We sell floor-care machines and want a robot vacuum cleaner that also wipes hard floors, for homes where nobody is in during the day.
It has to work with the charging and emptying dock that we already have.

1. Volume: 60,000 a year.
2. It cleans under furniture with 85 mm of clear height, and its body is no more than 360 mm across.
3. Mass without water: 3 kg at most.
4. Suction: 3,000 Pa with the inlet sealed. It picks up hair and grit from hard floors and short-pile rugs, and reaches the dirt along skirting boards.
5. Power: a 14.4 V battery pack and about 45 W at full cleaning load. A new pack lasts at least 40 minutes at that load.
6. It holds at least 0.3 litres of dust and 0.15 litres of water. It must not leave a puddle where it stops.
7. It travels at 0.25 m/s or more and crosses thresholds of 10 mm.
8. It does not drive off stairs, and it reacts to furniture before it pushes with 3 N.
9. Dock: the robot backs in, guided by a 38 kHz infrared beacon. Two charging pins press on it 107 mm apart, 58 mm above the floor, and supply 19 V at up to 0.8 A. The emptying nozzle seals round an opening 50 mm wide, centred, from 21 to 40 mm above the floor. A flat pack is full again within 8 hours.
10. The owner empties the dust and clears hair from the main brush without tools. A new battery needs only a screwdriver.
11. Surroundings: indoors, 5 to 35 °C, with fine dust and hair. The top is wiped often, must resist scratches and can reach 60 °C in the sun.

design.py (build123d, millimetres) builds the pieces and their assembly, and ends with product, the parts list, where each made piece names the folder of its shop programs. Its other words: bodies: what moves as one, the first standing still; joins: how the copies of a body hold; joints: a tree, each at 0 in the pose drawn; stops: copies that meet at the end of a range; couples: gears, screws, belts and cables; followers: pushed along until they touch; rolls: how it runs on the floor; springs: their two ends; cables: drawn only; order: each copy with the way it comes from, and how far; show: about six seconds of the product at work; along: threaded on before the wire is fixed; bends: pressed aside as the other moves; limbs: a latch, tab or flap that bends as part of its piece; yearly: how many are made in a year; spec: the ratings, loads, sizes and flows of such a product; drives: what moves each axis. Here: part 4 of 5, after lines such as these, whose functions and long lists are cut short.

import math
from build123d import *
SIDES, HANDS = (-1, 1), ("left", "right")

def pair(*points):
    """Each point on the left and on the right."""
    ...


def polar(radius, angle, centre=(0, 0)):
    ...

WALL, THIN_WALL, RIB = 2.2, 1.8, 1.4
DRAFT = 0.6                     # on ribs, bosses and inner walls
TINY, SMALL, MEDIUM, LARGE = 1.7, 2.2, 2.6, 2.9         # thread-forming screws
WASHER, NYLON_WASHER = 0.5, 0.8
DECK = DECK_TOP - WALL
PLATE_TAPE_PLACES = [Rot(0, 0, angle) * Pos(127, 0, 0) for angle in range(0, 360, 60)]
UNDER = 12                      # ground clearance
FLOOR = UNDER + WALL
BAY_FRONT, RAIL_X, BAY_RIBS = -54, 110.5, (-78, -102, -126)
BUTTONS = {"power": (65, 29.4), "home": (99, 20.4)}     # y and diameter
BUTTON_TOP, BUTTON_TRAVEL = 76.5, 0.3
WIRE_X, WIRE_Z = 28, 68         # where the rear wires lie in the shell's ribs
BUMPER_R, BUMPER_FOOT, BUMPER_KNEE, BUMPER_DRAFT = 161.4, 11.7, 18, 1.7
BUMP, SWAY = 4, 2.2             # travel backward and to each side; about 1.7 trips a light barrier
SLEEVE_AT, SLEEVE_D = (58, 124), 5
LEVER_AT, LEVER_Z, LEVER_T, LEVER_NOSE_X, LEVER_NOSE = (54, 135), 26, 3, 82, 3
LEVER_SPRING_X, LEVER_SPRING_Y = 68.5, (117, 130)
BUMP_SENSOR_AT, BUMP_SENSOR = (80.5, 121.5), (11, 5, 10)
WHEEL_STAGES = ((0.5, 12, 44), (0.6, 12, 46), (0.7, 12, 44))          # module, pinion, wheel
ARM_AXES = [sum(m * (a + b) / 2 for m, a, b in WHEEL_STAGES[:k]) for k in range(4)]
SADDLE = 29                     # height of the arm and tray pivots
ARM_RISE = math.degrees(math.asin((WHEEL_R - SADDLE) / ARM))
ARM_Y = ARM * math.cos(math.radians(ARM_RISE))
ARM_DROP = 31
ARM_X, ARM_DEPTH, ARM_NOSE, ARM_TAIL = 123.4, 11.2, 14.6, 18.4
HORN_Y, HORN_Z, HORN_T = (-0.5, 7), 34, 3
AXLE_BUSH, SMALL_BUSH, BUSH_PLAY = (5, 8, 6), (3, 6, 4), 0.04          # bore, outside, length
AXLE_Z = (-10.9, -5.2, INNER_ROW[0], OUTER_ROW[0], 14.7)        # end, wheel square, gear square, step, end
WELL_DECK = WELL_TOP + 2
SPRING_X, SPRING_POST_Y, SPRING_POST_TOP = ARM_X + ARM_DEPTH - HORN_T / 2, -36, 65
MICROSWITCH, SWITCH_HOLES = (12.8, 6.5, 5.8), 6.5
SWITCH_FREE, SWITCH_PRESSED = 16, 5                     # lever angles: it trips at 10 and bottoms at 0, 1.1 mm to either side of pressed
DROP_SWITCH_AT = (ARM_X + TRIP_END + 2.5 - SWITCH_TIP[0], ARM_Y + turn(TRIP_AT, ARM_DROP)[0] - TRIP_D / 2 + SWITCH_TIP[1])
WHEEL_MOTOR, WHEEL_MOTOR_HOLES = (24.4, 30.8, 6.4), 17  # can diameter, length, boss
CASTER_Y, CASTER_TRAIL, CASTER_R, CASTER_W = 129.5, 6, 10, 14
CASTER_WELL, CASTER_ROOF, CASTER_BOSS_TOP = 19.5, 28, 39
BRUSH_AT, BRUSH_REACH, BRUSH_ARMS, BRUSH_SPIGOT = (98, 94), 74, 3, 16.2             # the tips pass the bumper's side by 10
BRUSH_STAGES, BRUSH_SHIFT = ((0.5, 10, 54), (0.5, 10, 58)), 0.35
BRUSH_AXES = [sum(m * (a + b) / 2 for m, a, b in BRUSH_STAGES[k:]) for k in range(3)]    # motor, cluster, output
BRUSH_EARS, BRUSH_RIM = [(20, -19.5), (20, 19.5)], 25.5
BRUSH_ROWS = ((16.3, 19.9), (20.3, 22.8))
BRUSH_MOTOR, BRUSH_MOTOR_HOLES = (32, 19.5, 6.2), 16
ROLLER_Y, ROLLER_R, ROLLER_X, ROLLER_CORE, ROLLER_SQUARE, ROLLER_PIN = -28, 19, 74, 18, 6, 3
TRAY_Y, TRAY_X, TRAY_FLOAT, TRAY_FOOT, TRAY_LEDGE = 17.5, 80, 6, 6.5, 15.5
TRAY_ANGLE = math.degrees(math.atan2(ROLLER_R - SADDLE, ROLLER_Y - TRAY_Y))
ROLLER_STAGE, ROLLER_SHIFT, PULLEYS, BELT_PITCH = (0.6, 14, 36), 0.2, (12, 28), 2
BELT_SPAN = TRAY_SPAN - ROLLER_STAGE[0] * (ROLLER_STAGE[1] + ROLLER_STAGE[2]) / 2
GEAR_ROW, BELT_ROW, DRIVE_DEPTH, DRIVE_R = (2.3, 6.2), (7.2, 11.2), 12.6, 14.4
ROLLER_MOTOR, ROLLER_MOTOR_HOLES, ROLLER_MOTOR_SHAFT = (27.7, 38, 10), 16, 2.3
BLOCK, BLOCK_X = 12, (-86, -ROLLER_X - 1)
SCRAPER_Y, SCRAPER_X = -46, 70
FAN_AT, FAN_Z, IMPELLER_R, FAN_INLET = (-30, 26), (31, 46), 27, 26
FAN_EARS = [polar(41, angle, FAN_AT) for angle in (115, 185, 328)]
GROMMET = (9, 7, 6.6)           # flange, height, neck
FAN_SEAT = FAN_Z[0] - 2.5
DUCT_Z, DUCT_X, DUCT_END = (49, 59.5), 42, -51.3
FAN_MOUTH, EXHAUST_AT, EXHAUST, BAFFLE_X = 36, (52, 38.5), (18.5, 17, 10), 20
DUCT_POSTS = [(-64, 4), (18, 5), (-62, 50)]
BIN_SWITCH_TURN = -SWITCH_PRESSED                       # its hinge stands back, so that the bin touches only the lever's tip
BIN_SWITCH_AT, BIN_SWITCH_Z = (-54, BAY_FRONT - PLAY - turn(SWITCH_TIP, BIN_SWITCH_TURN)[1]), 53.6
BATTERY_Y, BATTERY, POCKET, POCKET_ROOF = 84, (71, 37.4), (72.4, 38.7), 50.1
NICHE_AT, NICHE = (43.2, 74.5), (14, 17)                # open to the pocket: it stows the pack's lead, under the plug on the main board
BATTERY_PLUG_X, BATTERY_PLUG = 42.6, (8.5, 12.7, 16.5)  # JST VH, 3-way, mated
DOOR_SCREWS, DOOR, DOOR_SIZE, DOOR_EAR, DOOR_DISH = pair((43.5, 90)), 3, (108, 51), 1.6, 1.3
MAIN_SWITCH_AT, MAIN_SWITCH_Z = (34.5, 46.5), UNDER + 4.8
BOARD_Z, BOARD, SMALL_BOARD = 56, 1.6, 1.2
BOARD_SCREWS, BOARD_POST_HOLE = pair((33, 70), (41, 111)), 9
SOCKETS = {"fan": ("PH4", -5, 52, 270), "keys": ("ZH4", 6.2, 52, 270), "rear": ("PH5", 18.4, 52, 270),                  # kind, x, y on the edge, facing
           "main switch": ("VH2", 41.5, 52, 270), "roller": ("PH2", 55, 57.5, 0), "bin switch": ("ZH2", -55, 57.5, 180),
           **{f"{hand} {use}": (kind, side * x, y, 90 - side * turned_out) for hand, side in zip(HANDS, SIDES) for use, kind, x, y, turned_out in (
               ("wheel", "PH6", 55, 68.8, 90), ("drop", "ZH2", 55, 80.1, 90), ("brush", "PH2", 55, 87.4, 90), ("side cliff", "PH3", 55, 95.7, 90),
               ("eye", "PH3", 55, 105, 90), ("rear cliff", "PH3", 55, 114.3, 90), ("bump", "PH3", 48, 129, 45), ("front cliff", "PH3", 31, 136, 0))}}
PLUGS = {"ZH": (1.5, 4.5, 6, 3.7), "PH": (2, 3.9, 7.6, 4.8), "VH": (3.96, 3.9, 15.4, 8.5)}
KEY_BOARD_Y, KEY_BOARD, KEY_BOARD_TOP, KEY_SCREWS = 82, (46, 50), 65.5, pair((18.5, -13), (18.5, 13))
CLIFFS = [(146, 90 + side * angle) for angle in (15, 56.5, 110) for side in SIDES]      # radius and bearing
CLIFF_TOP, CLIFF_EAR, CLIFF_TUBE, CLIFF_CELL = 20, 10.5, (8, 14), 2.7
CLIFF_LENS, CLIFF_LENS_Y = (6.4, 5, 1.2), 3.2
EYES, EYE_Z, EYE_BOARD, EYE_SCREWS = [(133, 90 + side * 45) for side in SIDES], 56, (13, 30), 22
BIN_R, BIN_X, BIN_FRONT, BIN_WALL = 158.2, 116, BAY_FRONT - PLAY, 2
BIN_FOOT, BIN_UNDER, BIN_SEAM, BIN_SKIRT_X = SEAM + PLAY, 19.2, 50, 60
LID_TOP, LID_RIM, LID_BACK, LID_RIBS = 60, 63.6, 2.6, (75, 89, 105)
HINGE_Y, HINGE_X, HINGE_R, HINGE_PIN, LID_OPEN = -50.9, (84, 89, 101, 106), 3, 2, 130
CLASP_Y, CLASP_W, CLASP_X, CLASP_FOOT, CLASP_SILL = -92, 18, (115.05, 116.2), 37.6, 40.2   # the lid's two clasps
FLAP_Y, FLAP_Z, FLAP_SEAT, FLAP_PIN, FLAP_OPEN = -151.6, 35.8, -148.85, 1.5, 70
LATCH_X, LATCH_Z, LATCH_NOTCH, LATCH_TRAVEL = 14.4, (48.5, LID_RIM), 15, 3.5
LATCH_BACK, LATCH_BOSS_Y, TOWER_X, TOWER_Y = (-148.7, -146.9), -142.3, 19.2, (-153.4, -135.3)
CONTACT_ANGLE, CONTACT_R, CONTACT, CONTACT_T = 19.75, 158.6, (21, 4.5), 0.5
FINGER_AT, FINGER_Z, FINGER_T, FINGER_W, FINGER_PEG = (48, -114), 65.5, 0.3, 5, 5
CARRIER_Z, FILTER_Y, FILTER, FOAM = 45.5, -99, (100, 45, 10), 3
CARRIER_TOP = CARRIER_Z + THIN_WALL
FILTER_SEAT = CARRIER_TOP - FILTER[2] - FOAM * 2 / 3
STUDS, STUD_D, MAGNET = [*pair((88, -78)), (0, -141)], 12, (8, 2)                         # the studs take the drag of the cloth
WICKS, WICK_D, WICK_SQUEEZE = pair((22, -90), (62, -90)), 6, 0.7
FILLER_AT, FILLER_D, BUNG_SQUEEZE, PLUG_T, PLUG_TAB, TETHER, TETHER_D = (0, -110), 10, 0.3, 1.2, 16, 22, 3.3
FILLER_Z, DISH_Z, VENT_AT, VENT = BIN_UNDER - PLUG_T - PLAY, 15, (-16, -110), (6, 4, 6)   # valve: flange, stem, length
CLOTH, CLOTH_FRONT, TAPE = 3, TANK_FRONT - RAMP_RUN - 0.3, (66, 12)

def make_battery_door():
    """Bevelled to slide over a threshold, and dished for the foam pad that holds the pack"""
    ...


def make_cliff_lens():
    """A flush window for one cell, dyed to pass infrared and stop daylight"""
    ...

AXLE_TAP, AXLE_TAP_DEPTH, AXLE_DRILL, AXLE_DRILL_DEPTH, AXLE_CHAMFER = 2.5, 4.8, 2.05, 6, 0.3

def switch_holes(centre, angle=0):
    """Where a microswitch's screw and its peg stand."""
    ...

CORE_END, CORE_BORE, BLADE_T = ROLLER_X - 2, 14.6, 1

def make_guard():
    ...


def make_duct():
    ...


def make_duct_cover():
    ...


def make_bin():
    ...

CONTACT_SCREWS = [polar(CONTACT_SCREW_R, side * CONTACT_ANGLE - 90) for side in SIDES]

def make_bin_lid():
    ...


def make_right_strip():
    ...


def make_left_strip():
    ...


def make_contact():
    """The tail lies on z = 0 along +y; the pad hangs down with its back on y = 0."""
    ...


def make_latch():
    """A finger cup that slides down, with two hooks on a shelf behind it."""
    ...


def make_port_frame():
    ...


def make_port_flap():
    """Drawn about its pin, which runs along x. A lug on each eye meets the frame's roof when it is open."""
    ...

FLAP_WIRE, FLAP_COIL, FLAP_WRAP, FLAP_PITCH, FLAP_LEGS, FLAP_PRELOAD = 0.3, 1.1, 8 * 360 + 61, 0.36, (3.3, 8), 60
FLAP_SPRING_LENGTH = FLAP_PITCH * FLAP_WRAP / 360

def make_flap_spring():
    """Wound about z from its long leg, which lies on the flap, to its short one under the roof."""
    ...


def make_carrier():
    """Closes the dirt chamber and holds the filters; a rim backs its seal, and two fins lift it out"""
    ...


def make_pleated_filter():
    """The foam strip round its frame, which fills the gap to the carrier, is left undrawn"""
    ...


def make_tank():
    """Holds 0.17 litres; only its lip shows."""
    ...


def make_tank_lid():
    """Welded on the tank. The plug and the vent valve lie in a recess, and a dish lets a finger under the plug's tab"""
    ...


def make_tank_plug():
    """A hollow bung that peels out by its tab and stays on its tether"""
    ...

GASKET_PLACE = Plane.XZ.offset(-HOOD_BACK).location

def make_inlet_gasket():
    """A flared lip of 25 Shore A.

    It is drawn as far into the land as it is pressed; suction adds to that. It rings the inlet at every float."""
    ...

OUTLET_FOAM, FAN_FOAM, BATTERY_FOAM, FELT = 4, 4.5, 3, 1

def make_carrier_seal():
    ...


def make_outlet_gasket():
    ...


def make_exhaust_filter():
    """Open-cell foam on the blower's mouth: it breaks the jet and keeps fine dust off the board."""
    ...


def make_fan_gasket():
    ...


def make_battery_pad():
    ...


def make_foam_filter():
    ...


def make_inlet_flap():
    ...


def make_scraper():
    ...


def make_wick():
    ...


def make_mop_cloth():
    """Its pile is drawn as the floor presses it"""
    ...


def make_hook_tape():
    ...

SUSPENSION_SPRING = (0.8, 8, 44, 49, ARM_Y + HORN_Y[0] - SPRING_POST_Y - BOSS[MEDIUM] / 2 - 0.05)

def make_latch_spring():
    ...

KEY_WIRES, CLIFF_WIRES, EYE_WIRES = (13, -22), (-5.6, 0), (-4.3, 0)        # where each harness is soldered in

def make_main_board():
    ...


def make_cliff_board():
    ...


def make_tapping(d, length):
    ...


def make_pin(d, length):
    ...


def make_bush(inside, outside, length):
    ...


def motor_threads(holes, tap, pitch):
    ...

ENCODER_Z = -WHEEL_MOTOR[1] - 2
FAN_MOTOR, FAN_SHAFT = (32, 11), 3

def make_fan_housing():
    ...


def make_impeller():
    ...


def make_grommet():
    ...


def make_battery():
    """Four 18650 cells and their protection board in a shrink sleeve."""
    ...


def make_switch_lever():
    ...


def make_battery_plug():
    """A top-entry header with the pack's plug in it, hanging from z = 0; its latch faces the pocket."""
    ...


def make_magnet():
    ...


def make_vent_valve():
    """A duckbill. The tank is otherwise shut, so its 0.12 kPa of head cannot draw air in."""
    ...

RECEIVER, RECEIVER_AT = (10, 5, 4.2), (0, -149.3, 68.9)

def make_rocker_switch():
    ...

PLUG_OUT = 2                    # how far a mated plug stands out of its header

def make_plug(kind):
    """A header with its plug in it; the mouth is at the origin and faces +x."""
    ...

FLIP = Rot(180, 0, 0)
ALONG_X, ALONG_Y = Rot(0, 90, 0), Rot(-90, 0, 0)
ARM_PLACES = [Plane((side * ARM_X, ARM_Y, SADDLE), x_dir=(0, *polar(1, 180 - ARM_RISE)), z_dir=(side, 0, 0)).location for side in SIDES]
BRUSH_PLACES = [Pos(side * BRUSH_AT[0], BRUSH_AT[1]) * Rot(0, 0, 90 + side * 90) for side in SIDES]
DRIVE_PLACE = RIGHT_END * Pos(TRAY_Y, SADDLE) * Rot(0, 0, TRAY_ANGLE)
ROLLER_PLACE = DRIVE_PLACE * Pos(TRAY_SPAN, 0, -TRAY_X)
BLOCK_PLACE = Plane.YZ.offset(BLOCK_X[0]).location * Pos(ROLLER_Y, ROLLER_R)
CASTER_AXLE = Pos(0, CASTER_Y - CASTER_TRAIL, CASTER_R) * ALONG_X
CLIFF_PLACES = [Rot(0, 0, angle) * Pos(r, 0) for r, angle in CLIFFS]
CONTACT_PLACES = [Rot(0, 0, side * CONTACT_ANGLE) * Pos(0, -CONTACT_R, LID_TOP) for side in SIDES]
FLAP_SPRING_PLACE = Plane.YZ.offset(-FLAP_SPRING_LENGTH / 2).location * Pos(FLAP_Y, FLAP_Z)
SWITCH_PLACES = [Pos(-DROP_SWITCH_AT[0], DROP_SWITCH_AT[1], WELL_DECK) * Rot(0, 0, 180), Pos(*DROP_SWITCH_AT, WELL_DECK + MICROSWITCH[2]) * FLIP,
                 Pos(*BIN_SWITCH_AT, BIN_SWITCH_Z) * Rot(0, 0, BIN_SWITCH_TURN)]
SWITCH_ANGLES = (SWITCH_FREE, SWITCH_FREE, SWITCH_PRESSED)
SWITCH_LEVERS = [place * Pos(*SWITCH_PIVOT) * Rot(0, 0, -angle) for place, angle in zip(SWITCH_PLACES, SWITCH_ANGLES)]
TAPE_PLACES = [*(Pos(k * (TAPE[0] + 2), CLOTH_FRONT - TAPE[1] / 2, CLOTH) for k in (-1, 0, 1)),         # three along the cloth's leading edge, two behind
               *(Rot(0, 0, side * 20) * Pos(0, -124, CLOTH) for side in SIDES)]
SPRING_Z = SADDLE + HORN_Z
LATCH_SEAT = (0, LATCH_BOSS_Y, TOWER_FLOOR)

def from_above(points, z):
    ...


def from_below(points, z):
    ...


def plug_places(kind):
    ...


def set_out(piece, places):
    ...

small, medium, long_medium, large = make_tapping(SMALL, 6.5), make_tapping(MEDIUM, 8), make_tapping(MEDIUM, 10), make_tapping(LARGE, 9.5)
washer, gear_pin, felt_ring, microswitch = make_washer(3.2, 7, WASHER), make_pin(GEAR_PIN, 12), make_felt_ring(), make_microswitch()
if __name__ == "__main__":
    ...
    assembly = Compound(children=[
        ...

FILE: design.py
        BLOCK_PLACE * Pos(0, 0, BLOCK_X[1] - BLOCK_X[0] - SMALL_BUSH[2]) * make_bush(ROLLER_PIN + BUSH_PLAY, *SMALL_BUSH[1:]),  # Roller bush-1
        Location() * make_guard(),  # Roller guard-1
        Plane.XZ.offset(-SCRAPER_Y - BLADE_T / 2).location * make_scraper(),  # Scraper-1
        GASKET_PLACE * make_inlet_gasket(),  # Inlet gasket-1

        Pos(*FAN_AT) * make_fan_housing(),  # Fan housing-1
        Pos(*FAN_AT) * make_impeller(),  # Fan impeller-1
        *set_out(make_grommet(), from_above(FAN_EARS, FAN_SEAT)),  # Fan grommet
        *set_out(washer, from_above(FAN_EARS, FAN_SEAT + GROMMET[1])),  # Fan washer
        *set_out(small, from_above(FAN_EARS, FAN_SEAT + GROMMET[1] + WASHER)),  # Fan screw
        Pos(*FAN_AT, DUCT_Z[0] - FAN_FOAM) * make_fan_gasket(),  # Fan gasket-1
        Plane.YZ.offset(FAN_AT[0] + FAN_MOUTH).location * Pos(*EXHAUST_AT) * make_exhaust_filter(),  # Exhaust filter-1
        Location() * make_duct(),  # Duct-1
        Location() * make_duct_cover(),  # Duct cover-1
        Plane.XZ.offset(-DUCT_END).location * make_outlet_gasket(),  # Outlet gasket-1
        *set_out(medium, from_above(DUCT_POSTS, DUCT_Z[0] + 2)),  # Duct screw
        SWITCH_PLACES[2] * microswitch,  # Bin switch-1
        *set_out(make_switch_lever(), SWITCH_LEVERS),  # Switch lever
        *set_out(make_tapping(TINY, 10), from_above(pair(switch_holes(DROP_SWITCH_AT)[0]), WELL_DECK + MICROSWITCH[2])),  # Drop switch screw
        Pos(*switch_holes(BIN_SWITCH_AT, BIN_SWITCH_TURN)[0], BIN_SWITCH_Z + MICROSWITCH[2]) * make_tapping(TINY, 10),  # Bin switch screw-1

        Pos(0, BATTERY_Y, POCKET_ROOF - BATTERY[1]) * make_battery(),  # Battery-1
        Pos(0, BATTERY_Y, UNDER - DOOR) * make_battery_door(),  # Battery door-1
        Pos(0, BATTERY_Y, UNDER - DOOR_DISH) * make_battery_pad(),  # Battery pad-1
        Pos(*NICHE_AT, BOARD_Z) * make_battery_plug(),  # Battery plug-1
        *set_out(medium, from_below(DOOR_SCREWS, UNDER - DOOR_EAR)),  # Door screw
        Pos(*MAIN_SWITCH_AT, MAIN_SWITCH_Z) * FLIP * make_rocker_switch(),  # Main switch-1
        Pos(0, 0, BOARD_Z) * make_main_board(),  # Main board-1
        *set_out(make_tapping(SMALL, 6), from_above(BOARD_SCREWS, BOARD_Z + BOARD)),  # Board screw
        *set_out(make_plug("ZH2"), plug_places("ZH2")),  # Plug ZH2
        *set_out(make_plug("ZH4"), plug_places("ZH4")),  # Plug ZH4
        *set_out(make_plug("PH2"), plug_places("PH2")),  # Plug PH2
        *set_out(make_plug("PH3"), plug_places("PH3")),  # Plug PH3
        *set_out(make_plug("PH4"), plug_places("PH4")),  # Plug PH4
        *set_out(make_plug("PH5"), plug_places("PH5")),  # Plug PH5
        *set_out(make_plug("PH6"), plug_places("PH6")),  # Plug PH6
        *set_out(make_plug("VH2"), plug_places("VH2")),  # Plug VH2
        *set_out(make_cliff_lens(), [cliff * Pos(0, side * CLIFF_LENS_Y, UNDER) for cliff in CLIFF_PLACES for side in SIDES]),  # Cliff lens
        *set_out(make_cliff_board(), [cliff * Pos(0, 0, CLIFF_TOP + SMALL_BOARD) * FLIP for cliff in CLIFF_PLACES]),  # Cliff board
        *set_out(small, [cliff * Pos(-CLIFF_EAR, 0, CLIFF_TOP + SMALL_BOARD) for cliff in CLIFF_PLACES]),  # Cliff screw

        Location() * make_bin(),  # Bin-1
        Location() * make_bin_lid(),  # Bin lid-1
        *set_out(make_pin(HINGE_PIN, HINGE_X[3] - HINGE_X[0]), [Pos(x, HINGE_Y, BIN_SEAM) * ALONG_X for x in (-HINGE_X[3], HINGE_X[0])]),  # Hinge pin
        Location() * make_left_strip(),  # Left contact strip-1
        Location() * make_right_strip(),  # Right contact strip-1
        *set_out(make_contact(), CONTACT_PLACES),  # Charging contact
        *set_out(small, from_above(CONTACT_SCREWS, LID_TOP + CONTACT_T)),  # Contact screw
        Location() * make_latch(),  # Bin latch-1
        Pos(LATCH_SEAT) * make_latch_spring(),  # Latch spring-1
        Pos(0, LATCH_BOSS_Y, LID_TOP) * washer,  # Latch washer-1
        Pos(0, LATCH_BOSS_Y, LID_TOP + WASHER) * small,  # Latch screw-1
        Location() * make_port_frame(),  # Port frame-1
        Pos(0, FLAP_Y, FLAP_Z) * make_port_flap(),  # Port flap-1
        Pos(-24.5, FLAP_Y, FLAP_Z) * ALONG_X * make_pin(FLAP_PIN, 49),  # Flap pin-1
        FLAP_SPRING_PLACE * make_flap_spring(),  # Flap spring-1
        Pos(0, BIN_FRONT - BIN_WALL, BIN_SEAM) * Rot(90 - DRAFT, 0, 0) * Pos(0, -BIN_SEAM) * make_inlet_flap(),  # Inlet flap-1
        Location() * make_carrier(),  # Filter carrier-1
        Pos(0, 0, CARRIER_TOP) * make_carrier_seal(),  # Carrier seal-1
        Pos(0, FILTER_Y, FILTER_SEAT) * make_foam_filter(),  # Foam filter-1
        Pos(0, FILTER_Y, CARRIER_TOP - FILTER[2]) * make_pleated_filter(),  # Pleated filter-1
        Location() * make_tank(),  # Water tank-1
        Location() * make_tank_lid(),  # Tank lid-1
        Pos(*FILLER_AT, FILLER_Z) * make_tank_plug(),  # Tank plug-1
        Pos(*VENT_AT, FILLER_Z) * make_vent_valve(),  # Vent valve-1
        *set_out(make_magnet(), [*from_above(STUDS, BIN_FOOT), *from_below(STUDS, BIN_FOOT)]),  # Magnet
        *set_out(make_wick(), from_above(WICKS, CLOTH)),  # Wick
        *set_out(make_hook_tape(), TAPE_PLACES),  # Hook tape
        Location() * make_mop_cloth(),  # Mop cloth-1
    ])


# The product

def copies(name, *numbers):
    return [f"{name}-{n}" for n in numbers]


def run(name, first, last):
    return copies(name, *range(first, last + 1))


def made(names, material, finish, **more):
    return {name: {"folder": name.lower().replace(" ", "_"), "material": material, "finish": finish, **more} for name in names}


def bought(names, what, **more):
    return {name: {"bought": what, **more} for name in names}


BLACK, GLOSS, GREY, WHITE, SMOKE = "#1d1d1f plastic", "#111113 plastic", "#4a4b4e plastic", "#e8e6df plastic", "#58585a translucent plastic"
ACETAL = "acetal (POM)"
# Gears, their pins and their journals are greased as they are put in.
# Knurls on shafts and pins are drawn plain, and so is the locking patch that each machine screw has
WHEEL_MOTOR_NAME = "DC motor 370, 14.4 V 3 W, 4 mN m at 4200 rpm, knurled shaft, with Hall encoder"
BRUSH_MOTOR_NAME = "DC motor 500, 14.4 V 1.5 W, 1.8 mN m at 4850 rpm, knurled shaft"
ROLLER_MOTOR_NAME = "DC motor 385, 14.4 V 11 W, 10 mN m at 7500 rpm, knurled shaft"
FAN_NAME = "brushless motor with blower fan, 14.4 V 24 W at 19000 rpm, 3000 Pa sealed at 24000 rpm, ball bearings, with driver"
SWITCH_NAME = "microswitch 12.8 x 5.8 with hinge lever, 30 V 0.1 A, 0.25 N"
KEY_NAME = "tact switch 6 x 6 x 5, 12 V 50 mA, 1.6 N"
PLUG_AMPS = {"ZH": 1, "PH": 2, "VH": 10}

PIECES = {
    **made(["Chassis", "Upper shell", "Bumper", "Left bumper retainer", "Right bumper retainer", "Battery door", "Left wheel housing",
            "Right wheel housing", "Arm cover", "Wheel hub", "Brush hub", "Tray hood", "Tray cheek", "Duct", "Duct cover", "Port frame", "Port flap"], "ABS", BLACK),
    **made(["Left arm case", "Right arm case"], "PA6-GF30", BLACK),
    **made(["Power button", "Home button"], "ABS", "#1a1a1c plastic"),
    **made(["Bin latch", "Left contact strip", "Right contact strip"], "ABS", GLOSS),
    **made(["Roller guard", "Roller core", "Drive cap", "Idle cap", "Filter carrier"], "ABS", GREY),
    **made(["Rear window", "Bumper window", "Cliff lens"], "PC", "#151016 plastic"),
    **made(["Bin", "Bin lid", "Water tank", "Tank lid"], "PC", SMOKE),
    **made(["Wheel pinion", "Second cluster", "Brush pinion", "Brush gear", "Motor pulley", "Roller gear", "Bumper sleeve", "Left lever", "Right lever",
            "Bearing block", "Caster roller"], ACETAL, WHITE),
    **made(["First cluster", "Wheel gear", "Brush cluster", "Cluster pulley"], "PA6", "#ded6bd plastic"),
    **made(["Caster fork", "Brush case", "Brush lid", "Drive case", "Drive cover"], "PA6", BLACK),
    **made(["Tyre", "Inlet gasket"], "TPE", "#38393b rubber"),
    **made(["Tank plug"], "silicone", "grey rubber"),
    **made(["Bumper buffer", "Roller blade", "Scraper", "Inlet flap"], "rubber EPDM", "black rubber"),
    **made(["Carrier seal", "Outlet gasket", "Fan gasket", "Battery pad", "Foam filter", "Exhaust filter", "Plate tape"], "foam", "dark grey foam"),
    **made(["Felt ring", "Wick"], "felt", "white felt"),
    **made(["Mop cloth"], "fabric", "#7d7d7f fabric"),
    **made(["Hook tape"], "fabric", "black fabric"),
    **made(["Axle"], "stainless steel 303", "stainless steel", threads=[{"male": False, "d": AXLE_TAP, "pitch": 0.45, "from": [0, 0, AXLE_Z[0]], "to": [0, 0, AXLE_Z[0] + AXLE_TAP_DEPTH]}]),
    **made(["Caster stem"], "cold-heading steel C10C", "zinc steel"),
    **made(["Suspension spring", "Lever spring", "Latch spring"], "stainless steel 304", "stainless steel"),
    **made(["Flap spring"], "stainless spring steel 301", "stainless steel", flexible=True),
    **made(["Charging contact"], "brass C260", "nickel"),
    **made(["Charging finger"], "phosphor bronze", "nickel", flexible=True),
    **made(["Main board", "Key board", "Cliff board", "Eye board"], "FR4", "green"),
    **bought(["Shell screw"], "TAPPING 2.9x9.5"),
    **bought(["Bumper screw", "Brush unit screw"], "TAPPING 2.6x10"),
    **bought(["Housing screw", "Spring screw", "Brush screw", "Hood screw", "Duct screw", "Door screw"], "TAPPING 2.6x8"),
    **bought(["Board screw"], "TAPPING 2.2x6"),
    **bought(["Key board screw", "Eye board screw", "Lever screw", "Arm screw", "Drive cover screw", "Fan screw", "Cliff screw", "Contact screw", "Latch screw"], "TAPPING 2.2x6.5"),
    **bought(["Drop switch screw", "Bin switch screw"], "TAPPING 1.7x10"),
    **bought(["Finger screw"], "TAPPING 2.2x5"),
    **bought(["Wheel motor screw"], "ISO7045 M3x5"),
    **bought(["Wheel screw"], "ISO7045 M2.5x6"),
    **bought(["Roller motor screw"], "ISO7045 M2.5x5"),
    **bought(["Brush motor screw"], "ISO7045 M2x4"),
    **bought(["Lever washer", "Spring washer", "Fan washer", "Latch washer"], "ISO7089 M3"),
    **bought(["Caster washer"], "NYLON M4"),
    **bought(["Caster clip"], "DIN6799 3.2"),
    **bought(["Axle clip"], "DIN6799 2.3"),

    **bought(["Arm gear pin", "Brush gear pin"], "ISO2338 2x12"),
    **bought(["Pulley pin"], "ISO2338 2x14"),
    **bought(["Hinge pin"], "knurled hinge pin 2 x 22", finish="stainless steel", material="stainless steel 303", grams=0.5),
    **bought(["Flap pin"], "ISO2338 1.5x49"),
    **bought(["Roller pin"], "knurled pin 3 x 16, one half ground", finish="stainless steel", material="stainless steel 303", grams=0.9),
    **bought(["Caster pin"], "ISO2338 3x22"),
    **bought(["Main switch"], "SWITCH rocker"),
    **bought(["Top plate"], "toughened glass 296 x 2.5, black, with two holes", finish=GLOSS, material="glass"),
    **bought(["Axle bush"], "sintered bronze bush 5 x 8 x 6", finish="bronze", material="sintered bronze", grams=1.2),
    **bought(["Axle tip bush"], "sintered bronze bush 3 x 6 x 4", finish="bronze", material="sintered bronze", grams=0.6),
    **bought(["Roller bush"], "sintered bronze bush 3 x 6 x 4, bore E7", finish="bronze", material="sintered bronze", grams=0.6),
    **bought(["Roller gear bush"], "sintered bronze bush 12 x 15 x 4", finish="bronze", material="sintered bronze", grams=1.7),
    **bought(["Pulley bush"], "sintered bronze bush 2 x 4 x 8, bore E7", finish="bronze", material="sintered bronze", grams=0.5),
    **bought(["Magnet"], "neodymium disc magnet 8 x 2, N42, nickel plated, 8 N", finish="nickel", grams=0.75),
    **bought(["Vent valve"], "silicone duckbill valve 4 mm, opens at 0.5 kPa", finish="grey rubber", material="silicone", grams=0.1),
    **bought(["Wheel motor"], WHEEL_MOTOR_NAME, finish="zinc steel", grams=53, threads=motor_threads(WHEEL_MOTOR_HOLES, 3, 0.5)),
    **bought(["Wheel rotor"], WHEEL_MOTOR_NAME, finish="blackened steel", grams=3),
    **bought(["Brush motor"], BRUSH_MOTOR_NAME, finish="zinc steel", grams=44, threads=motor_threads(BRUSH_MOTOR_HOLES, 2, 0.4)),
    **bought(["Brush rotor"], BRUSH_MOTOR_NAME, finish="steel", grams=0.7),
    **bought(["Roller motor"], ROLLER_MOTOR_NAME, finish="zinc steel", grams=78, threads=motor_threads(ROLLER_MOTOR_HOLES, 2.5, 0.45)),
    **bought(["Roller rotor"], ROLLER_MOTOR_NAME, finish="steel", grams=1.7),
    **bought(["Fan housing"], FAN_NAME, finish=GREY, grams=72),
    **bought(["Fan impeller"], FAN_NAME, finish=WHITE, grams=28),
    **bought(["Fan grommet"], "rubber grommet 4.8 x 9 x 7", finish="black rubber", material="rubber", grams=0.3),
    **bought(["Belt"], "toothed belt 104-2GT-4", finish="black rubber", material="rubber", grams=0.6),
    **bought(["Battery"], "lithium-ion battery pack 4 x 18650, 14.4 V 2600 mAh, with protection board and thermistor", finish="#2457a6 plastic", grams=195),
    **bought(["Pleated filter"], "pleated air filter 100 x 45 x 10 with foam edge seal", finish=WHITE, grams=12),
    **bought(["Brush tuft"], "nylon bristle bundle 62 long", finish="#2a2a2c plastic", material="PA6", grams=0.6),
    **bought(["Bristle row"], "nylon bristle strip 140 x 10", finish="#2a2a2c plastic", material="PA6", grams=2.5),
    **bought(["Drop switch", "Bin switch"], SWITCH_NAME, finish=GREY, grams=0.6),
    **bought(["Switch lever"], SWITCH_NAME, finish="stainless steel", grams=0.1),
    **bought(["Battery plug"], "JST VH connector, 3-way top-entry header with keyed latching plug, 10 A", finish=WHITE, grams=1.6),
    **bought(["Bump sensor"], "slot light barrier sensor 3.3 V, 5 mm gap", finish=GREY, grams=0.8),
    **bought(["Dock receiver"], "infrared receiver sensor module 38 kHz 3.3 V", finish=GLOSS, grams=0.6),
    **bought(["Key switch"], KEY_NAME, finish=GREY, grams=0.25),
    **bought(["Key plunger"], KEY_NAME, finish=BLACK, grams=0.05),
    **{f"Plug {kind}": {"bought": f"JST {kind[:2]} connector, {kind[2]}-way side-entry header with keyed plug, {PLUG_AMPS[kind[:2]]} A", "finish": WHITE, "grams": 0.2 * int(kind[2])}
       for kind, *_ in SOCKETS.values()},
}


def hinge(name, on, moves, at, axis, **more):
    return {"name": name, "type": "hinge", "on": on, "moves": moves, "at": list(at), "axis": list(axis), **more}


def slide(name, on, moves, at, axis, travel, **more):
    return {"name": name, "type": "slide", "on": on, "moves": moves, "at": list(at), "axis": list(axis), "range": [0, travel], **more}


def mesh(follows, drive, stage, between):
    return {"follows": follows, "drive": drive, "ratio": -stage[2] / stage[1], "between": between}


def put(names, way=None, travel=40, **more):
    return {"put": names if isinstance(names, list) else [names], **({"from": list(way), "travel": travel} if way else {}), **more}


def group(name, *steps):
    return {"group": name, "steps": list(steps)}


def joined(kind, host, *names):
    return [[name, host, kind] for name in names]


UP, DOWN, LEFT, RIGHT, FRONT, BACK = (0, 0, 1), (0, 0, -1), (-1, 0, 0), (1, 0, 0), (0, 1, 0), (0, -1, 0)
WHEEL_RATIO, BRUSH_RATIO = (math.prod(b / a for _, a, b in stages) for stages in (WHEEL_STAGES, BRUSH_STAGES))
ROLLER_RATIO = ROLLER_STAGE[2] / ROLLER_STAGE[1] * PULLEYS[1] / PULLEYS[0]
LEVER_SWING, BIN_OUT, CLASP_SWING = 8, 155, 5
RETAINERS = [f"{hand.title()} bumper retainer-1" for hand in HANDS]
HOOK_TAPES, CLIFF_LENSES = run("Hook tape", 1, len(TAPE_PLACES)), run("Cliff lens", 1, 2 * len(CLIFFS))
PLATE_TAPES = run("Plate tape", 1, len(PLATE_TAPE_PLACES))
BIN_FREE, CLASPS_OPEN = {"latch": LATCH_TRAVEL, "bin": BIN_OUT}, {f"{hand} clasp": CLASP_SWING for hand in HANDS}

BODIES = {
    "frame": ["Chassis-1"],
    "bumper": ["Bumper-1", "Bumper window-1", "Bumper buffer-1", *RETAINERS],
    "caster": ["Caster fork-1", "Caster stem-1", "Caster clip-1", "Caster washer-1", "Caster pin-1"],
    "caster roller": ["Caster roller-1"],
    "tray": ["Tray hood-1", "Tray cheek-1", "Drive case-1", "Drive cover-1", *run("Hood screw", 1, 4), *run("Drive cover screw", 1, 3), "Roller motor-1",
             *run("Roller motor screw", 1, 2), "Belt-1", "Pulley pin-1", "Roller gear bush-1", "Bearing block-1", "Roller bush-1", "Roller guard-1", "Scraper-1", "Inlet gasket-1"],
    # The roller's square lies loose in the gear's socket, and the gear stays behind when the roller is taken out: one body
    "roller": ["Roller core-1", "Roller gear-1", "Idle cap-1", "Drive cap-1", "Roller pin-1", *run("Roller blade", 1, 2), *run("Bristle row", 1, 2), *run("Felt ring", 3, 4)],
    "roller cluster": ["Cluster pulley-1", "Pulley bush-1"],
    "roller rotor": ["Roller rotor-1", "Motor pulley-1"],
    "impeller": ["Fan impeller-1"],
    # A button only rests on its switch's plunger, whose dome returns both: one body, with the dome as holds_by
    "power button": ["Power button-1", "Key plunger-1"],
    "home button": ["Home button-1", "Key plunger-2"],
    "bin": ["Bin-1", *run("Hinge pin", 1, 2), "Latch spring-1", "Latch washer-1", "Latch screw-1", "Port frame-1", "Flap pin-1", "Flap spring-1", "Inlet flap-1",
            "Filter carrier-1", "Carrier seal-1", "Foam filter-1", "Pleated filter-1", *run("Magnet", 1, 6),
            "Water tank-1", "Tank lid-1", "Tank plug-1", "Vent valve-1", *run("Wick", 1, 4), *HOOK_TAPES, "Mop cloth-1"],
    "bin lid": ["Bin lid-1", "Left contact strip-1", "Right contact strip-1", *run("Charging contact", 1, 2), *run("Contact screw", 1, 2)],
    "latch": ["Bin latch-1"],
    "flap": ["Port flap-1"],
}
JOINTS = [
    slide("bumper", "frame", "bumper", (0, SLEEVE_AT[1], BUMPER_FOOT), BACK, BUMP),         # a knock at one side also sways and yaws it
    hinge("caster swivel", "frame", "caster", (0, CASTER_Y, CASTER_ROOF), UP),
    hinge("caster roller", "caster", "caster roller", CASTER_AXLE.position, LEFT),
    hinge("tray", "frame", "tray", (0, TRAY_Y, SADDLE), LEFT, range=[0, TRAY_FLOAT]),
    hinge("roller", "tray", "roller", ROLLER_PLACE.position, LEFT),
    hinge("roller cluster", "tray", "roller cluster", (DRIVE_PLACE * Pos(BELT_SPAN, 0, BELT_ROW[0])).position, LEFT),
    hinge("roller rotor", "tray", "roller rotor", DRIVE_PLACE.position, LEFT),
    hinge("fan", "frame", "impeller", (*FAN_AT, FAN_Z[0]), DOWN),
    *(slide(f"{name} button", "frame", f"{name} button", (0, y, DECK), DOWN, BUTTON_TRAVEL, holds_by=[f"Key switch-{n}", f"Key plunger-{n}"])
      for n, (name, (y, _)) in enumerate(BUTTONS.items(), 1)),
    slide("bin", "frame", "bin", (0, -100, BIN_FOOT), BACK, BIN_OUT, comes_out=True, after={"latch": LATCH_TRAVEL}),
    hinge("bin lid", "bin", "bin lid", (0, HINGE_Y, BIN_SEAM), LEFT, range=[0, LID_OPEN], after=BIN_FREE | CLASPS_OPEN, holds_by=["Bin lid-1", "Bin-1"]),
    slide("latch", "bin", "latch", (0, LATCH_BOSS_Y, LID_TOP), DOWN, LATCH_TRAVEL),
    hinge("port flap", "bin", "flap", (0, FLAP_Y, FLAP_Z), LEFT, range=[0, FLAP_OPEN]),
]
LIMBS = [{"name": f"{hand} clasp", "of": "Bin lid-1", "at": [side * sum(CLASP_X) / 2, CLASP_Y, BIN_SEAM], "axis": [0, -side, 0], "range": [0, CLASP_SWING], "after": BIN_FREE,
          "box": [[side * BIN_X - 1.2, CLASP_Y - CLASP_W / 2 - 1, CLASP_FOOT - 1], [side * BIN_X + 1.2, CLASP_Y + CLASP_W / 2 + 1, BIN_SEAM - 0.2]]}
         for hand, side in zip(HANDS, SIDES)]
STOPS = [
    *({"joint": "bumper", "at": at, "between": [retainer, f"Bumper sleeve-{n}"]} for at in (0, BUMP) for n, retainer in enumerate(RETAINERS, 1)),
    {"joint": "tray", "at": 0, "between": ["Drive cover-1", "Chassis-1"]},
    {"joint": "tray", "at": TRAY_FLOAT, "between": ["Drive cover-1", "Right wheel housing-1"]},
    {"joint": "latch", "at": 0, "between": ["Bin latch-1", "Latch washer-1"]},
    {"joint": "latch", "at": LATCH_TRAVEL, "between": ["Bin latch-1", "Bin-1"]},
    {"joint": "bin lid", "at": LID_OPEN, "between": ["Bin lid-1", "Bin-1"]},
    *({"joint": "port flap", "at": at, "between": ["Port flap-1", "Port frame-1"]} for at in (0, FLAP_OPEN)),
]
COUPLES = [
    mesh("roller cluster", "roller", ROLLER_STAGE, ["Cluster pulley-1", "Roller gear-1"]),
    {"follows": "roller rotor", "drive": "roller cluster", "between": ["Motor pulley-1", "Cluster pulley-1"], "belt": "Belt-1"},
]
DRIVES = [
    {"joint": "roller", "by": ["Roller motor-1", "Roller rotor-1"], "rated": 0.05, "peak": 0.15, "speed": round(7500 * 6 / ROLLER_RATIO)},
    {"joint": "fan", "by": ["Fan housing-1", "Fan impeller-1"], "rated": 0.008, "peak": 0.012, "speed": 19000 * 6},
]
SPRINGS = [
    {"copy": "Latch spring-1", "from": ["bin", list(LATCH_SEAT)], "to": ["latch", [0, LATCH_BOSS_Y, LID_TOP - 2]]},
    {"copy": "Flap spring-1", "from": ["bin", list((FLAP_SPRING_PLACE * Rot(0, 0, FLAP_WRAP) * Pos(FLAP_COIL, FLAP_LEGS[0], FLAP_SPRING_LENGTH)).position)],
     "to": ["flap", list((FLAP_SPRING_PLACE * Pos(FLAP_COIL, -FLAP_LEGS[1])).position)]},
]
JOINS = [
    *joined("glue", "Upper shell-1", *PLATE_TAPES, "Rear window-1", "Dock receiver-1"),
    *joined("glue", "Top plate-1", *PLATE_TAPES),
    *joined("solder", "Key board-1", *run("Key switch", 1, 2)),
    *joined("solder", "Main board-1", *(name for kind in sorted({s[0] for s in SOCKETS.values()}) for name in run(f"Plug {kind}", 1, len(plug_places(kind))))),
    *joined("solder", "Main board-1", "Battery plug-1"),
    *joined("glue", "Bumper-1", "Bumper window-1", "Bumper buffer-1"),
    *joined("weld", "Bumper-1", *RETAINERS),                    # every weld is ultrasonic; the energy directors are left undrawn
    *joined("glue", "Chassis-1", *run("Bump sensor", 1, 2), *CLIFF_LENSES),
    *joined("press", "Chassis-1", "Main switch-1"),             # it snaps in by its own side springs
    ["Caster stem-1", "Caster fork-1", "press"], ["Caster pin-1", "Caster fork-1", "snap"],
    *joined("press", "Pulley pin-1", "Drive case-1", "Drive cover-1"),
    *joined("press", "Roller rotor-1", "Motor pulley-1"),
    *joined("weld", "Roller core-1", "Idle cap-1", "Drive cap-1"),
    *joined("glue", "Roller core-1", *run("Roller blade", 1, 2), *run("Bristle row", 1, 2)),
    *joined("press", "Idle cap-1", "Roller pin-1"),
    ["Felt ring-3", "Idle cap-1", "glue"], ["Felt ring-4", "Drive cap-1", "glue"],
    ["Roller bush-1", "Bearing block-1", "press"], ["Roller gear bush-1", "Drive case-1", "press"], ["Pulley bush-1", "Cluster pulley-1", "press"],
    *joined("snap", "Tray hood-1", "Roller guard-1"),
    *joined("glue", "Roller guard-1", "Scraper-1"),
    *joined("glue", "Tray hood-1", "Inlet gasket-1"),
    *joined("weld", "Duct-1", "Duct cover-1"),
    *joined("glue", "Duct-1", "Fan gasket-1", "Outlet gasket-1"),
    *joined("glue", "Battery door-1", "Battery pad-1"),
    *joined("glue", "Fan housing-1", "Exhaust filter-1"),
    *joined("weld", "Water tank-1", "Tank lid-1"),
    *joined("glue", "Bin-1", *run("Magnet", 1, 3)),
    *joined("glue", "Tank lid-1", *run("Magnet", 4, 6)),
    *([f"Magnet-{n + 3}", f"Magnet-{n}", "magnet"] for n in (1, 2, 3)),
    *joined("glue", "Bin-1", "Port frame-1", "Inlet flap-1"),
    *joined("glue", "Filter carrier-1", "Carrier seal-1"),
    *joined("press", "Bin-1", *run("Hinge pin", 1, 2)),
    *joined("press", "Port frame-1", "Flap pin-1"),
    *joined("glue", "Bin lid-1", "Left contact strip-1", "Right contact strip-1"),
    *joined("press", "Tank lid-1", "Tank plug-1", "Vent valve-1"),
    *joined("press", "Water tank-1", *run("Wick", 1, 4)),
    *joined("glue", "Water tank-1", *HOOK_TAPES),
    *joined("sew", "Mop cloth-1", *HOOK_TAPES),                 # it clings to the hooks and peels off for washing
]
FOLLOWERS, SIDE_GROUPS = [], []

PRESSERS = {"left drop switch": "Left arm case-1", "right drop switch": "Right arm case-1", "bin switch": "Bin lid-1"}
for n, ((name, presser), place, angle) in enumerate(zip(PRESSERS.items(), SWITCH_LEVERS, SWITCH_ANGLES), 1):
    BODIES[name] = [f"Switch lever-{n}"]
    JOINTS.append(hinge(name, "frame", name, place.position, place.z_axis.direction, range=[angle - SWITCH_FREE, angle]))
    FOLLOWERS.append({"joint": name, "between": [f"Switch lever-{n}", presser], "toward": -1})

for n, (hand, side, arm, unit) in enumerate(zip(HANDS, SIDES, ARM_PLACES, BRUSH_PLACES), 1):
    one = lambda *names: [f"{name}-{n}" for name in names]
    some = lambda name, count: run(name, count * (n - 1) + 1, count * n)
    case, housing, lever = (f"{hand.title()} {name}-1" for name in ("arm case", "wheel housing", "lever"))
    inboard, outboard = (-side, 0, 0), (side, 0, 0)
    BODIES |= {
        f"{hand} arm": [case, *one("Arm cover", "Wheel motor", "Axle bush", "Axle tip bush"), *some("Arm screw", 4), *some("Wheel motor screw", 2), *some("Arm gear pin", 2)],
        f"{hand} wheel": one("Wheel hub", "Tyre", "Axle", "Axle clip", "Wheel gear", "Wheel screw"),
        f"{hand} second cluster": one("Second cluster"),
        f"{hand} first cluster": one("First cluster"),
        f"{hand} wheel rotor": one("Wheel rotor", "Wheel pinion"),
        f"{hand} brush": [*one("Brush hub", "Brush gear", "Brush screw", "Felt ring"), *some("Brush tuft", BRUSH_ARMS)],
        f"{hand} brush cluster": one("Brush cluster"),
        f"{hand} brush rotor": one("Brush rotor", "Brush pinion"),
        f"{hand} lever": [lever],
    }
    JOINTS += [
        hinge(f"{hand} arm", "frame", f"{hand} arm", arm.position, RIGHT, range=[0, ARM_DROP], lifted=True),
        *(hinge(f"{hand} {name}", f"{hand} arm", f"{hand} {name}", (arm * Pos(u, 0)).position, LEFT)
          for name, u in zip(("wheel rotor", "first cluster", "second cluster", "wheel"), ARM_AXES)),
        *(hinge(f"{hand} {name}", "frame", f"{hand} {name}", (unit * Pos(u, 0, BRUSH_ROWS[1][0])).position, (0, 0, side))
          for name, u in zip(("brush rotor", "brush cluster", "brush"), BRUSH_AXES)),
        hinge(f"{hand} lever", "frame", f"{hand} lever", (side * LEVER_AT[0], LEVER_AT[1], LEVER_Z), (0, 0, -side), range=[0, LEVER_SWING]),
    ]
    STOPS += [{"joint": f"{hand} arm", "at": at, "between": [case, housing]} for at in (0, ARM_DROP)]
    COUPLES += [
        mesh(f"{hand} second cluster", f"{hand} wheel", WHEEL_STAGES[2], one("Second cluster", "Wheel gear")),
        mesh(f"{hand} first cluster", f"{hand} second cluster", WHEEL_STAGES[1], one("First cluster", "Second cluster")),
        mesh(f"{hand} wheel rotor", f"{hand} first cluster", WHEEL_STAGES[0], one("Wheel pinion", "First cluster")),
        mesh(f"{hand} brush cluster", f"{hand} brush", BRUSH_STAGES[1], one("Brush cluster", "Brush gear")),
        mesh(f"{hand} brush rotor", f"{hand} brush cluster", BRUSH_STAGES[0], one("Brush pinion", "Brush cluster")),
    ]
    DRIVES += [
        {"joint": f"{hand} wheel", "by": one("Wheel motor", "Wheel rotor"), "rated": 0.15, "peak": 0.6, "speed": round(4200 * 6 / WHEEL_RATIO)},
        {"joint": f"{hand} brush", "by": one("Brush motor", "Brush rotor"), "rated": 0.04, "peak": 0.15, "speed": round(4850 * 6 / BRUSH_RATIO)},
    ]
    FOLLOWERS.append({"joint": f"{hand} lever", "between": [lever, "Bumper-1"], "toward": -1})
    SPRINGS += [
        {"copy": f"Suspension spring-{n}", "from": ["frame", [side * SPRING_X, ARM_Y + HORN_Y[0] - SUSPENSION_SPRING[4], SPRING_Z]],
         "to": [f"{hand} arm", [side * SPRING_X, ARM_Y + HORN_Y[0], SPRING_Z]]},
        {"copy": f"Lever spring-{n}", "from": ["frame", [side * LEVER_SPRING_X, LEVER_SPRING_Y[0] + 0.2, LEVER_Z + LEVER_T / 2]],
         "to": [f"{hand} lever", [side * LEVER_SPRING_X, LEVER_SPRING_Y[1], LEVER_Z + LEVER_T / 2]]},
    ]
    JOINS += [
        *joined("press", case, *one("Axle bush"), *some("Arm gear pin", 2)),
        *joined("press", f"Arm cover-{n}", *some("Arm gear pin", 2)),
        *joined("glue", f"Brush hub-{n}", *some("Brush tuft", BRUSH_ARMS)),
        *([*one(piece, host), kind] for piece, host, kind in (
            ("Axle tip bush", "Arm cover", "press"), ("Wheel pinion", "Wheel rotor", "press"), ("Wheel gear", "Axle", "press"), ("Tyre", "Wheel hub", "overmould"),
            ("Brush pinion", "Brush rotor", "press"), ("Brush gear pin", "Brush case", "press"), ("Brush gear pin", "Brush lid", "press"),
            ("Wheel hub", "Axle", "press"), ("Felt ring", "Brush hub", "glue"))),
    ]
    SIDE_GROUPS += [
        group(f"{hand} wheel", put(one("Wheel hub")), put(one("Tyre"), in_place="poured")),        # the tyre is injected round the hub
        group(f"{hand} axle", put(one("Axle")), put(one("Wheel gear"), outboard)),
        group(f"{hand} arm cover", put(one("Arm cover")), put(one("Axle tip bush"), inboard)),
        group(f"{hand} arm", put(case), put(one("Axle bush"), inboard), put(some("Arm gear pin", 2), outboard), put(one("Wheel motor", "Wheel rotor"), inboard, 60),
              put(some("Wheel motor screw", 2), outboard), put(one("Wheel pinion"), outboard), put(one("First cluster"), outboard), put(f"@{hand} axle", outboard),
              put(one("Second cluster"), outboard), put(f"@{hand} arm cover", outboard), put(some("Arm screw", 4), outboard),
              put(one("Axle clip"), (0, *polar(1, -ARM_RISE)), 10), put(f"@{hand} wheel", inboard, 70), put(one("Wheel screw"), inboard)),
        group(f"{hand} brush lid", put(one("Brush lid")), put(one("Brush motor", "Brush rotor"), UP), put(some("Brush motor screw", 2), DOWN), put(one("Brush pinion"), DOWN)),
        group(f"{hand} brush drive", put(one("Brush case")), put(one("Brush gear pin"), UP), put(one("Brush gear"), UP), put(one("Brush cluster"), UP)),
        group(f"{hand} brush", put(one("Brush hub")), put(some("Brush tuft", BRUSH_ARMS), DOWN), put(one("Felt ring"), UP)),
    ]

PLUG_COPIES = [name for name, host, _ in JOINS if host == "Main board-1" and name.startswith("Plug")]
ORDER = [
    *SIDE_GROUPS,
    group("caster roller", put("Caster roller-1"), put("Caster pin-1", RIGHT)),
    group("caster", put("Caster fork-1"), put("Caster stem-1", DOWN), put("Caster washer-1", UP), put("@caster roller", DOWN)),
    group("cluster pulley", put("Cluster pulley-1"), put("Pulley bush-1", LEFT)),
    group("tray", put("Tray hood-1"), put("Tray cheek-1", LEFT), put(run("Hood screw", 1, 2), LEFT), put("Drive case-1", RIGHT), put(run("Hood screw", 3, 4), RIGHT),
          put(["Roller motor-1", "Roller rotor-1"], path=[[-15, 0, 0], [0, 0, 60]]), put(run("Roller motor screw", 1, 2), RIGHT), put("Pulley pin-1", RIGHT),
          put("Roller gear bush-1", RIGHT), put("Roller gear-1", RIGHT), put("@cluster pulley", RIGHT), put("Belt-1", RIGHT), put("Motor pulley-1", RIGHT),
          put("Drive cover-1", RIGHT), put(run("Drive cover screw", 1, 3), RIGHT), put("Inlet gasket-1", BACK)),
    group("bearing block", put("Bearing block-1"), put("Roller bush-1", RIGHT)),
    group("roller", put("Roller core-1"), put(run("Roller blade", 1, 2), RIGHT, 160), put("Bristle row-1", BACK), put("Bristle row-2", FRONT), put("Idle cap-1", LEFT),
          put("Drive cap-1", RIGHT), put("Roller pin-1", LEFT), put("Felt ring-3", LEFT), put("Felt ring-4", RIGHT), put("@bearing block", LEFT)),
    group("guard", put("Roller guard-1"), put("Scraper-1", DOWN)),
    group("duct", put("Duct-1"), put("Duct cover-1", UP), put("Fan gasket-1", DOWN), put("Outlet gasket-1", BACK),
          put(["Bin switch-1", "Switch lever-3"], UP), put("Bin switch screw-1", UP)),
    group("fan", put(["Fan housing-1", "Fan impeller-1"]), put(run("Fan grommet", 1, 3), UP), put("Exhaust filter-1", RIGHT)),
    group("main board", put("Main board-1"), put(PLUG_COPIES, UP), put("Battery plug-1", DOWN)),
    group("key board", put("Key board-1"), put(["Key switch-1", "Key plunger-1"], UP), put(["Key switch-2", "Key plunger-2"], UP)),
    group("shell", put("Upper shell-1"), put(PLATE_TAPES, UP), put("Top plate-1", UP), put("Rear window-1", BACK), put("Dock receiver-1", DOWN),
          put(["Power button-1", "Home button-1"], DOWN), put("@key board", DOWN), put(run("Key board screw", 1, 4), DOWN), put(run("Eye board", 1, 2), DOWN),
          put(run("Eye board screw", 1, 4), DOWN), put(run("Charging finger", 1, 2), DOWN), put(run("Finger screw", 1, 2), DOWN)),
    group("bumper", put("Bumper-1"), put("Bumper window-1", FRONT), put("Bumper buffer-1", FRONT), put(RETAINERS, DOWN)),
    group("door", put("Battery door-1"), put("Battery pad-1", UP)),
    group("port", put("Port frame-1"), put("Port flap-1", BACK), put("Flap spring-1", BACK), put("Flap pin-1", RIGHT, 60)),
    group("lid", put("Bin lid-1"), put(["Left contact strip-1", "Right contact strip-1"], BACK),
          *(put(f"Charging contact-{n}", (*polar(1, side * CONTACT_ANGLE - 90), 0)) for n, side in enumerate(SIDES, 1)), put(run("Contact screw", 1, 2), UP)),
    group("carrier", put("Filter carrier-1"), put("Carrier seal-1", UP)),
    group("tank", put("Water tank-1"), put("Tank lid-1", UP), put([*run("Magnet", 4, 6), "Tank plug-1", "Vent valve-1"], UP),
          put([*run("Wick", 1, 4), *HOOK_TAPES], DOWN), put("Mop cloth-1", DOWN)),
    group("bin", put("Bin-1"), put(run("Magnet", 1, 3), DOWN),
          put("@port", BACK), put("Inlet flap-1", path=[[0, -6, 0], [0, 0, 50]]), put("Latch spring-1", UP), put("Bin latch-1", UP), put("Latch washer-1", UP),
          put("Latch screw-1", UP), put("@carrier", UP), put("Foam filter-1", UP), put("Pleated filter-1", UP), put("@lid", UP),
          put("Hinge pin-1", LEFT), put("Hinge pin-2", RIGHT), put("@tank", DOWN)),
    put("Chassis-1"),
    put(CLIFF_LENSES, DOWN), put(run("Bump sensor", 1, 2), UP, 60), put(run("Cliff board", 1, 6), UP, 60), put(run("Cliff screw", 1, 6), UP, 60),
    put("Main switch-1", DOWN), put("@caster", DOWN), put("Caster clip-1", path=[[-8, 0, 0], [0, 0, 30]]),
    put(["Left lever-1", "Right lever-1"], UP), put(run("Lever washer", 1, 2), UP), put(run("Lever screw", 1, 2), UP), put(run("Lever spring", 1, 2), UP),
    put("@tray", UP, 70), put("@left arm", UP, 70), put("@right arm", UP, 70),
    put(["Left wheel housing-1", "Right wheel housing-1"], UP, 60), put(run("Housing screw", 1, 6), UP, 60),
    *(put([f"Drop switch-{n}", f"Switch lever-{n}"], UP) for n in (1, 2)), put(run("Drop switch screw", 1, 2), UP),
    put(run("Suspension spring", 1, 2), UP), put(run("Spring washer", 1, 2), UP), put(run("Spring screw", 1, 2), UP),
    *(put(f"@{hand} brush {part}", UP, 60) for part in ("drive", "lid") for hand in HANDS), put(run("Brush unit screw", 1, 4), UP, 60),
    put("@fan", UP, 60), put(run("Fan washer", 1, 3), UP), put(run("Fan screw", 1, 3), UP), put("@duct", UP), put(run("Duct screw", 1, 3), UP),
    put("@main board", UP), put(run("Board screw", 1, 4), UP),
    # The bin really slides in last, its latch ducking under the shell's catch
    put("@bin", BACK, 120), put("@shell", UP, 70), put(run("Shell screw", 1, 6), DOWN, 60),
    put("@bumper", FRONT, 180), put(run("Bumper sleeve", 1, 2), DOWN), put(run("Bumper screw", 1, 2), DOWN),
    put("Battery-1", DOWN, 60), put("@door", DOWN), put(run("Door screw", 1, 2), DOWN),
    put("@roller", path=[[-5, 0, 0], [0, 0, -50]]), put("@guard", DOWN),
    put("@left brush", DOWN), put("@right brush", DOWN), put(run("Brush screw", 1, 2), DOWN),
]


def harness(socket, d, points, end, way, spread, body="frame", pins=None):
    """One wire from each pin of a plug on the main board, side by side through points to the load.

    They meet it round end, heading that way, with spread from one terminal to the next.
    """
    kind, x, y, facing = SOCKETS[socket]
    (pitch, _, _, height), count = PLUGS[kind[:2]], int(kind[2])
    pins, out, row = pins or range(count), Vector(*polar(1, facing), 0), Vector(*polar(1, facing + 90), 0)
    middle = sum(pins) / len(pins)
    start = Vector(x, y, BOARD_Z + BOARD + height / 2) + out * PLUG_OUT + row * pitch * (middle - (count - 1) / 2)
    stations = [start, *map(Vector, points), Vector(end)]
    ways = [out, *(((b - a).normalized() + (c - b).normalized()).normalized() for a, b, c in zip(stations, stations[1:], stations[2:])), Vector(way).normalized()]
    steps = [row * pitch]
    for heading in ways[1:-1]:
        steps.append((steps[-1] - heading * steps[-1].dot(heading)).normalized() * (d + 0.1))
    steps.append(Vector(spread) * math.copysign(1, steps[-1].dot(Vector(spread))))
    owners = ["frame"] * (len(stations) - 1) + [body]
    return [{"d": d, "finish": f"{COLOURS[pin]} plastic",
             "through": [[owner, [round(v, 2) for v in p + step * (pin - middle)], [round(v, 3) for v in w]] for owner, p, step, w in zip(owners, stations, steps, ways)]}
            for pin in pins]


# Rails: VBAT 14.4 V, 3.1 A running and 6.5 A with every motor at its peak, from the pack through 10 A plugs, the main switch and a slow 8 A fuse;
# DOCK 19 V, 0.8 A from the contacts through a diode to the charger (16.8 V, 0.6 A, with trickle start and the pack's thermistor);
# +3V3, 0.7 A from the step-down converter, fed by dock or pack, whichever is higher. The controller switches SENSORS and pulses LAMPS from it.
# The main switch cuts the pack off from every drive.
# Loads, each on the plug of its name: wheel motors (H-bridges, 1 A peak) with their encoders (SENSORS); side brush motors (low-side switch and shunt
# each, 0.4 A peak); roller motor (low-side switch and shunt, 2 A peak); fan (VBAT 1.7 A, PWM, speed); cliff and eye sensors (LAMPS, read lit and
# dark); bump sensors and dock receiver (SENSORS); drop and bin switches and keys (controller inputs).
# There are no brakes: the bridges short the wheel motors.
# The shell's harnesses have loops, so that it lifts to reach their plugs; hot-melt relieves each soldered end and fixes the wires in the ribs
COLOURS = ("red", "black", "yellow", "white", "green", "blue")
POWER, MOTOR, SIGNAL = 1.8, 1.2, 0.9                    # AWG 20, 24 and 28 over their insulation
HARNESS_Z = 63.8                # between the duct and the shell's ribs
FINGER_END = (FINGER_AT[1] + 8, FINGER_Z - FINGER_T)
to_finger = lambda side: [(side * FINGER_AT[0], y, z) for y, z in ((-62, WIRE_Z), (BAY_RIBS[0], WIRE_Z), (-85, WIRE_Z - 0.4), (-98, 64.2))]
rear_loop = lambda z: [(17, 38, z - 1), *((x, y, z) for x, y in ((2, 27), (-25, 22), (-46, 10), (-42, -8), (-15, -12), (8, -18)))]
PACK_LEAD = (((BATTERY_PLUG_X, BOARD_Z - BATTERY_PLUG[2]), DOWN), ((48.2, 22), DOWN), ((42.6, 16), LEFT), ((37, 22), UP), ((37, 42), UP), ((BATTERY[0] / 2, 48), (-0.6, 0, 1)))
CABLES = [
    # The pack's lead is long enough to lay the pack beside the pocket while its plug is worked
    *({"d": POWER, "finish": f"{colour} plastic", "through": [["frame", [x, round(NICHE_AT[1] + PLUGS["VH"][0] * k, 2), z], list(way)] for (x, z), way in PACK_LEAD]}
      for k, colour in zip((-1, 1, 0), COLOURS)),
    *harness("main switch", POWER, [(41, 41.5, 58), (37.5, 39, 50), (34.5, 44.5, 42)], (*MAIN_SWITCH_AT, MAIN_SWITCH_Z + 17.1), DOWN, (7, 0, 0)),
    *harness("fan", MOTOR, [(-4, 41, 57.5), (3, 34, 50), (9, 29, 38), (3, 26, 26)], (FAN_AT[0] + FAN_MOTOR[0] / 2 - 0.2, FAN_AT[1], 24), LEFT, (0, 1.4, 0)),
    *harness("roller", MOTOR, [(62, 54, 58.5), (60, 43, 53), (44, 34, 49), (30, 24, 42), (28, 18, 32)], (TRAY_X - ROLLER_MOTOR[1] - 2.5, TRAY_Y, SADDLE), RIGHT,
             (0, *polar(ROLLER_MOTOR[0] - 8, TRAY_ANGLE)), "tray"),
    *harness("bin switch", SIGNAL, [(-62.5, 53, 59.5), (-63, 30, 58), (-59, -20, 57)], (SWITCH_PLACES[2] * Pos(0, MICROSWITCH[1] / 2, 3)).position, BACK, (*polar(5, BIN_SWITCH_TURN), 0)),
    *harness("keys", SIGNAL, [(8, 39, 58), (22, 22, 56.5), (36, -2, 56), (52, -14, 56), (66, -2, 56), (56, 18, 58), (36, 30, 63), (20, 42, 67.5), (14, 53, 68)],
             (KEY_WIRES[0], KEY_BOARD_Y + KEY_WIRES[1], KEY_BOARD_TOP), (0, 1, -1), (3.6, 0, 0)),
    *harness("rear", MOTOR, [*rear_loop(HARNESS_Z + 1.5), (34, -26, HARNESS_Z + 1.3), (46, -42, HARNESS_Z + 1.3), *to_finger(1)], (FINGER_AT[0], *FINGER_END),
             (0, -1, 0.4), RIGHT, pins=[0]),
    *harness("rear", MOTOR, [*rear_loop(HARNESS_Z - 1.5), *((x, y, HARNESS_Z - 1.2) for x, y in ((12, -30), (-4, -37), (-32, -34))), (-47, -44, HARNESS_Z), *to_finger(-1)],
             (-FINGER_AT[0], *FINGER_END), (0, -1, 0.4), RIGHT, pins=[1]),
    *harness("rear", SIGNAL, [*rear_loop(HARNESS_Z), (26, -34, HARNESS_Z), *((WIRE_X, y, WIRE_Z) for y in (-60, *BAY_RIBS, -131)), (20, -137, WIRE_Z), (6, -137.5, WIRE_Z)],
             (0, RECEIVER_AT[1] + RECEIVER[1] / 2, 66.8), BACK, (1.3, 0, 0), pins=[2, 3, 4]),
]
SIDE_CLIFF, FRONT_CLIFF, REAR_CLIFF, EYE = CLIFFS[2], CLIFFS[0], CLIFFS[4], EYES[0]           # those on the right
board_end = lambda place, wires, z: ((*polar(place[0] + wires[0], place[1]), z), DOWN, (*polar(3.6, place[1] + 90), 0))

for hand, side in zip(HANDS, SIDES):
    for use, d, points, (end, way, spread), body in (
        ("wheel", SIGNAL, [(66, 69, 58), (76, 69, 52), (80, 62, 44), (82.5, 53.5, 39.8)], ((ARM_X + ENCODER_Z - 1.2, ARM_Y, SADDLE + 9.8), RIGHT, (0, 1.5, 0)), f"{hand} arm"),
        ("drop", SIGNAL, [(76, 79, 60), (97, 60, 62), (112, 38, 65)], ((DROP_SWITCH_AT[0], DROP_SWITCH_AT[1] - MICROSWITCH[1] / 2 - 0.45, 57), DOWN, (5, 0, 0)), "frame"),
        ("brush", SIGNAL, [(63, 89, 59)], ((BRUSH_AT[0] - BRUSH_AXES[0], BRUSH_AT[1], BRUSH_RIM + THIN_WALL + BRUSH_MOTOR[1] + 2.5), DOWN, (BRUSH_MOTOR[0] - 8, 0, 0)), "frame"),
        ("side cliff", SIGNAL, [(72, 98, 58.5), (86, 96, 49), (100, 85, 39), (114, 78, 32)], board_end(SIDE_CLIFF, CLIFF_WIRES, CLIFF_TOP + SMALL_BOARD), "frame"),
        ("eye", SIGNAL, [(69, 108, 57), (83, 117, 46), (102, 112, 39), (112, 97, 39), (103, 80, 46), (85, 77, 56), (83, 85, 64)], board_end(EYE, EYE_WIRES, EYE_Z), "frame"),
        ("bump", SIGNAL, [(58, 134, 57), (74, 127, 46), (84, 121.5, 35)], ((BUMP_SENSOR_AT[0] + 4, BUMP_SENSOR_AT[1], FLOOR + BUMP_SENSOR[2]), DOWN, (0, 1.5, 0)), "frame"),
        ("front cliff", SIGNAL, [(32, 143.5, 55), (35, 140, 38)], board_end(FRONT_CLIFF, CLIFF_WIRES, CLIFF_TOP + SMALL_BOARD), "frame"),
        ("rear cliff", SIGNAL, [(63, 111, 62.5), (65, 98, 63.8), (65, 70, 63.8), (65, 48, 63.8), (80, 38, 63), (92, 27, 61), (97, 10, 60), (97, -24, 60),
                                (108, -42, 59), (120, -45.5, 56), (128, -47.5, 40)], board_end(REAR_CLIFF, CLIFF_WIRES, CLIFF_TOP + SMALL_BOARD), "frame"),
    ):
        across = lambda p: (side * p[0], *p[1:])
        CABLES += harness(f"{hand} {use}", d, map(across, points), across(end), across(way), across(spread), body)

SWEEP = {"left brush": 360, "right brush": 360, "roller": 720, "fan": 1440}
sweeping = lambda count: {joint: count * angle for joint, angle in SWEEP.items()}
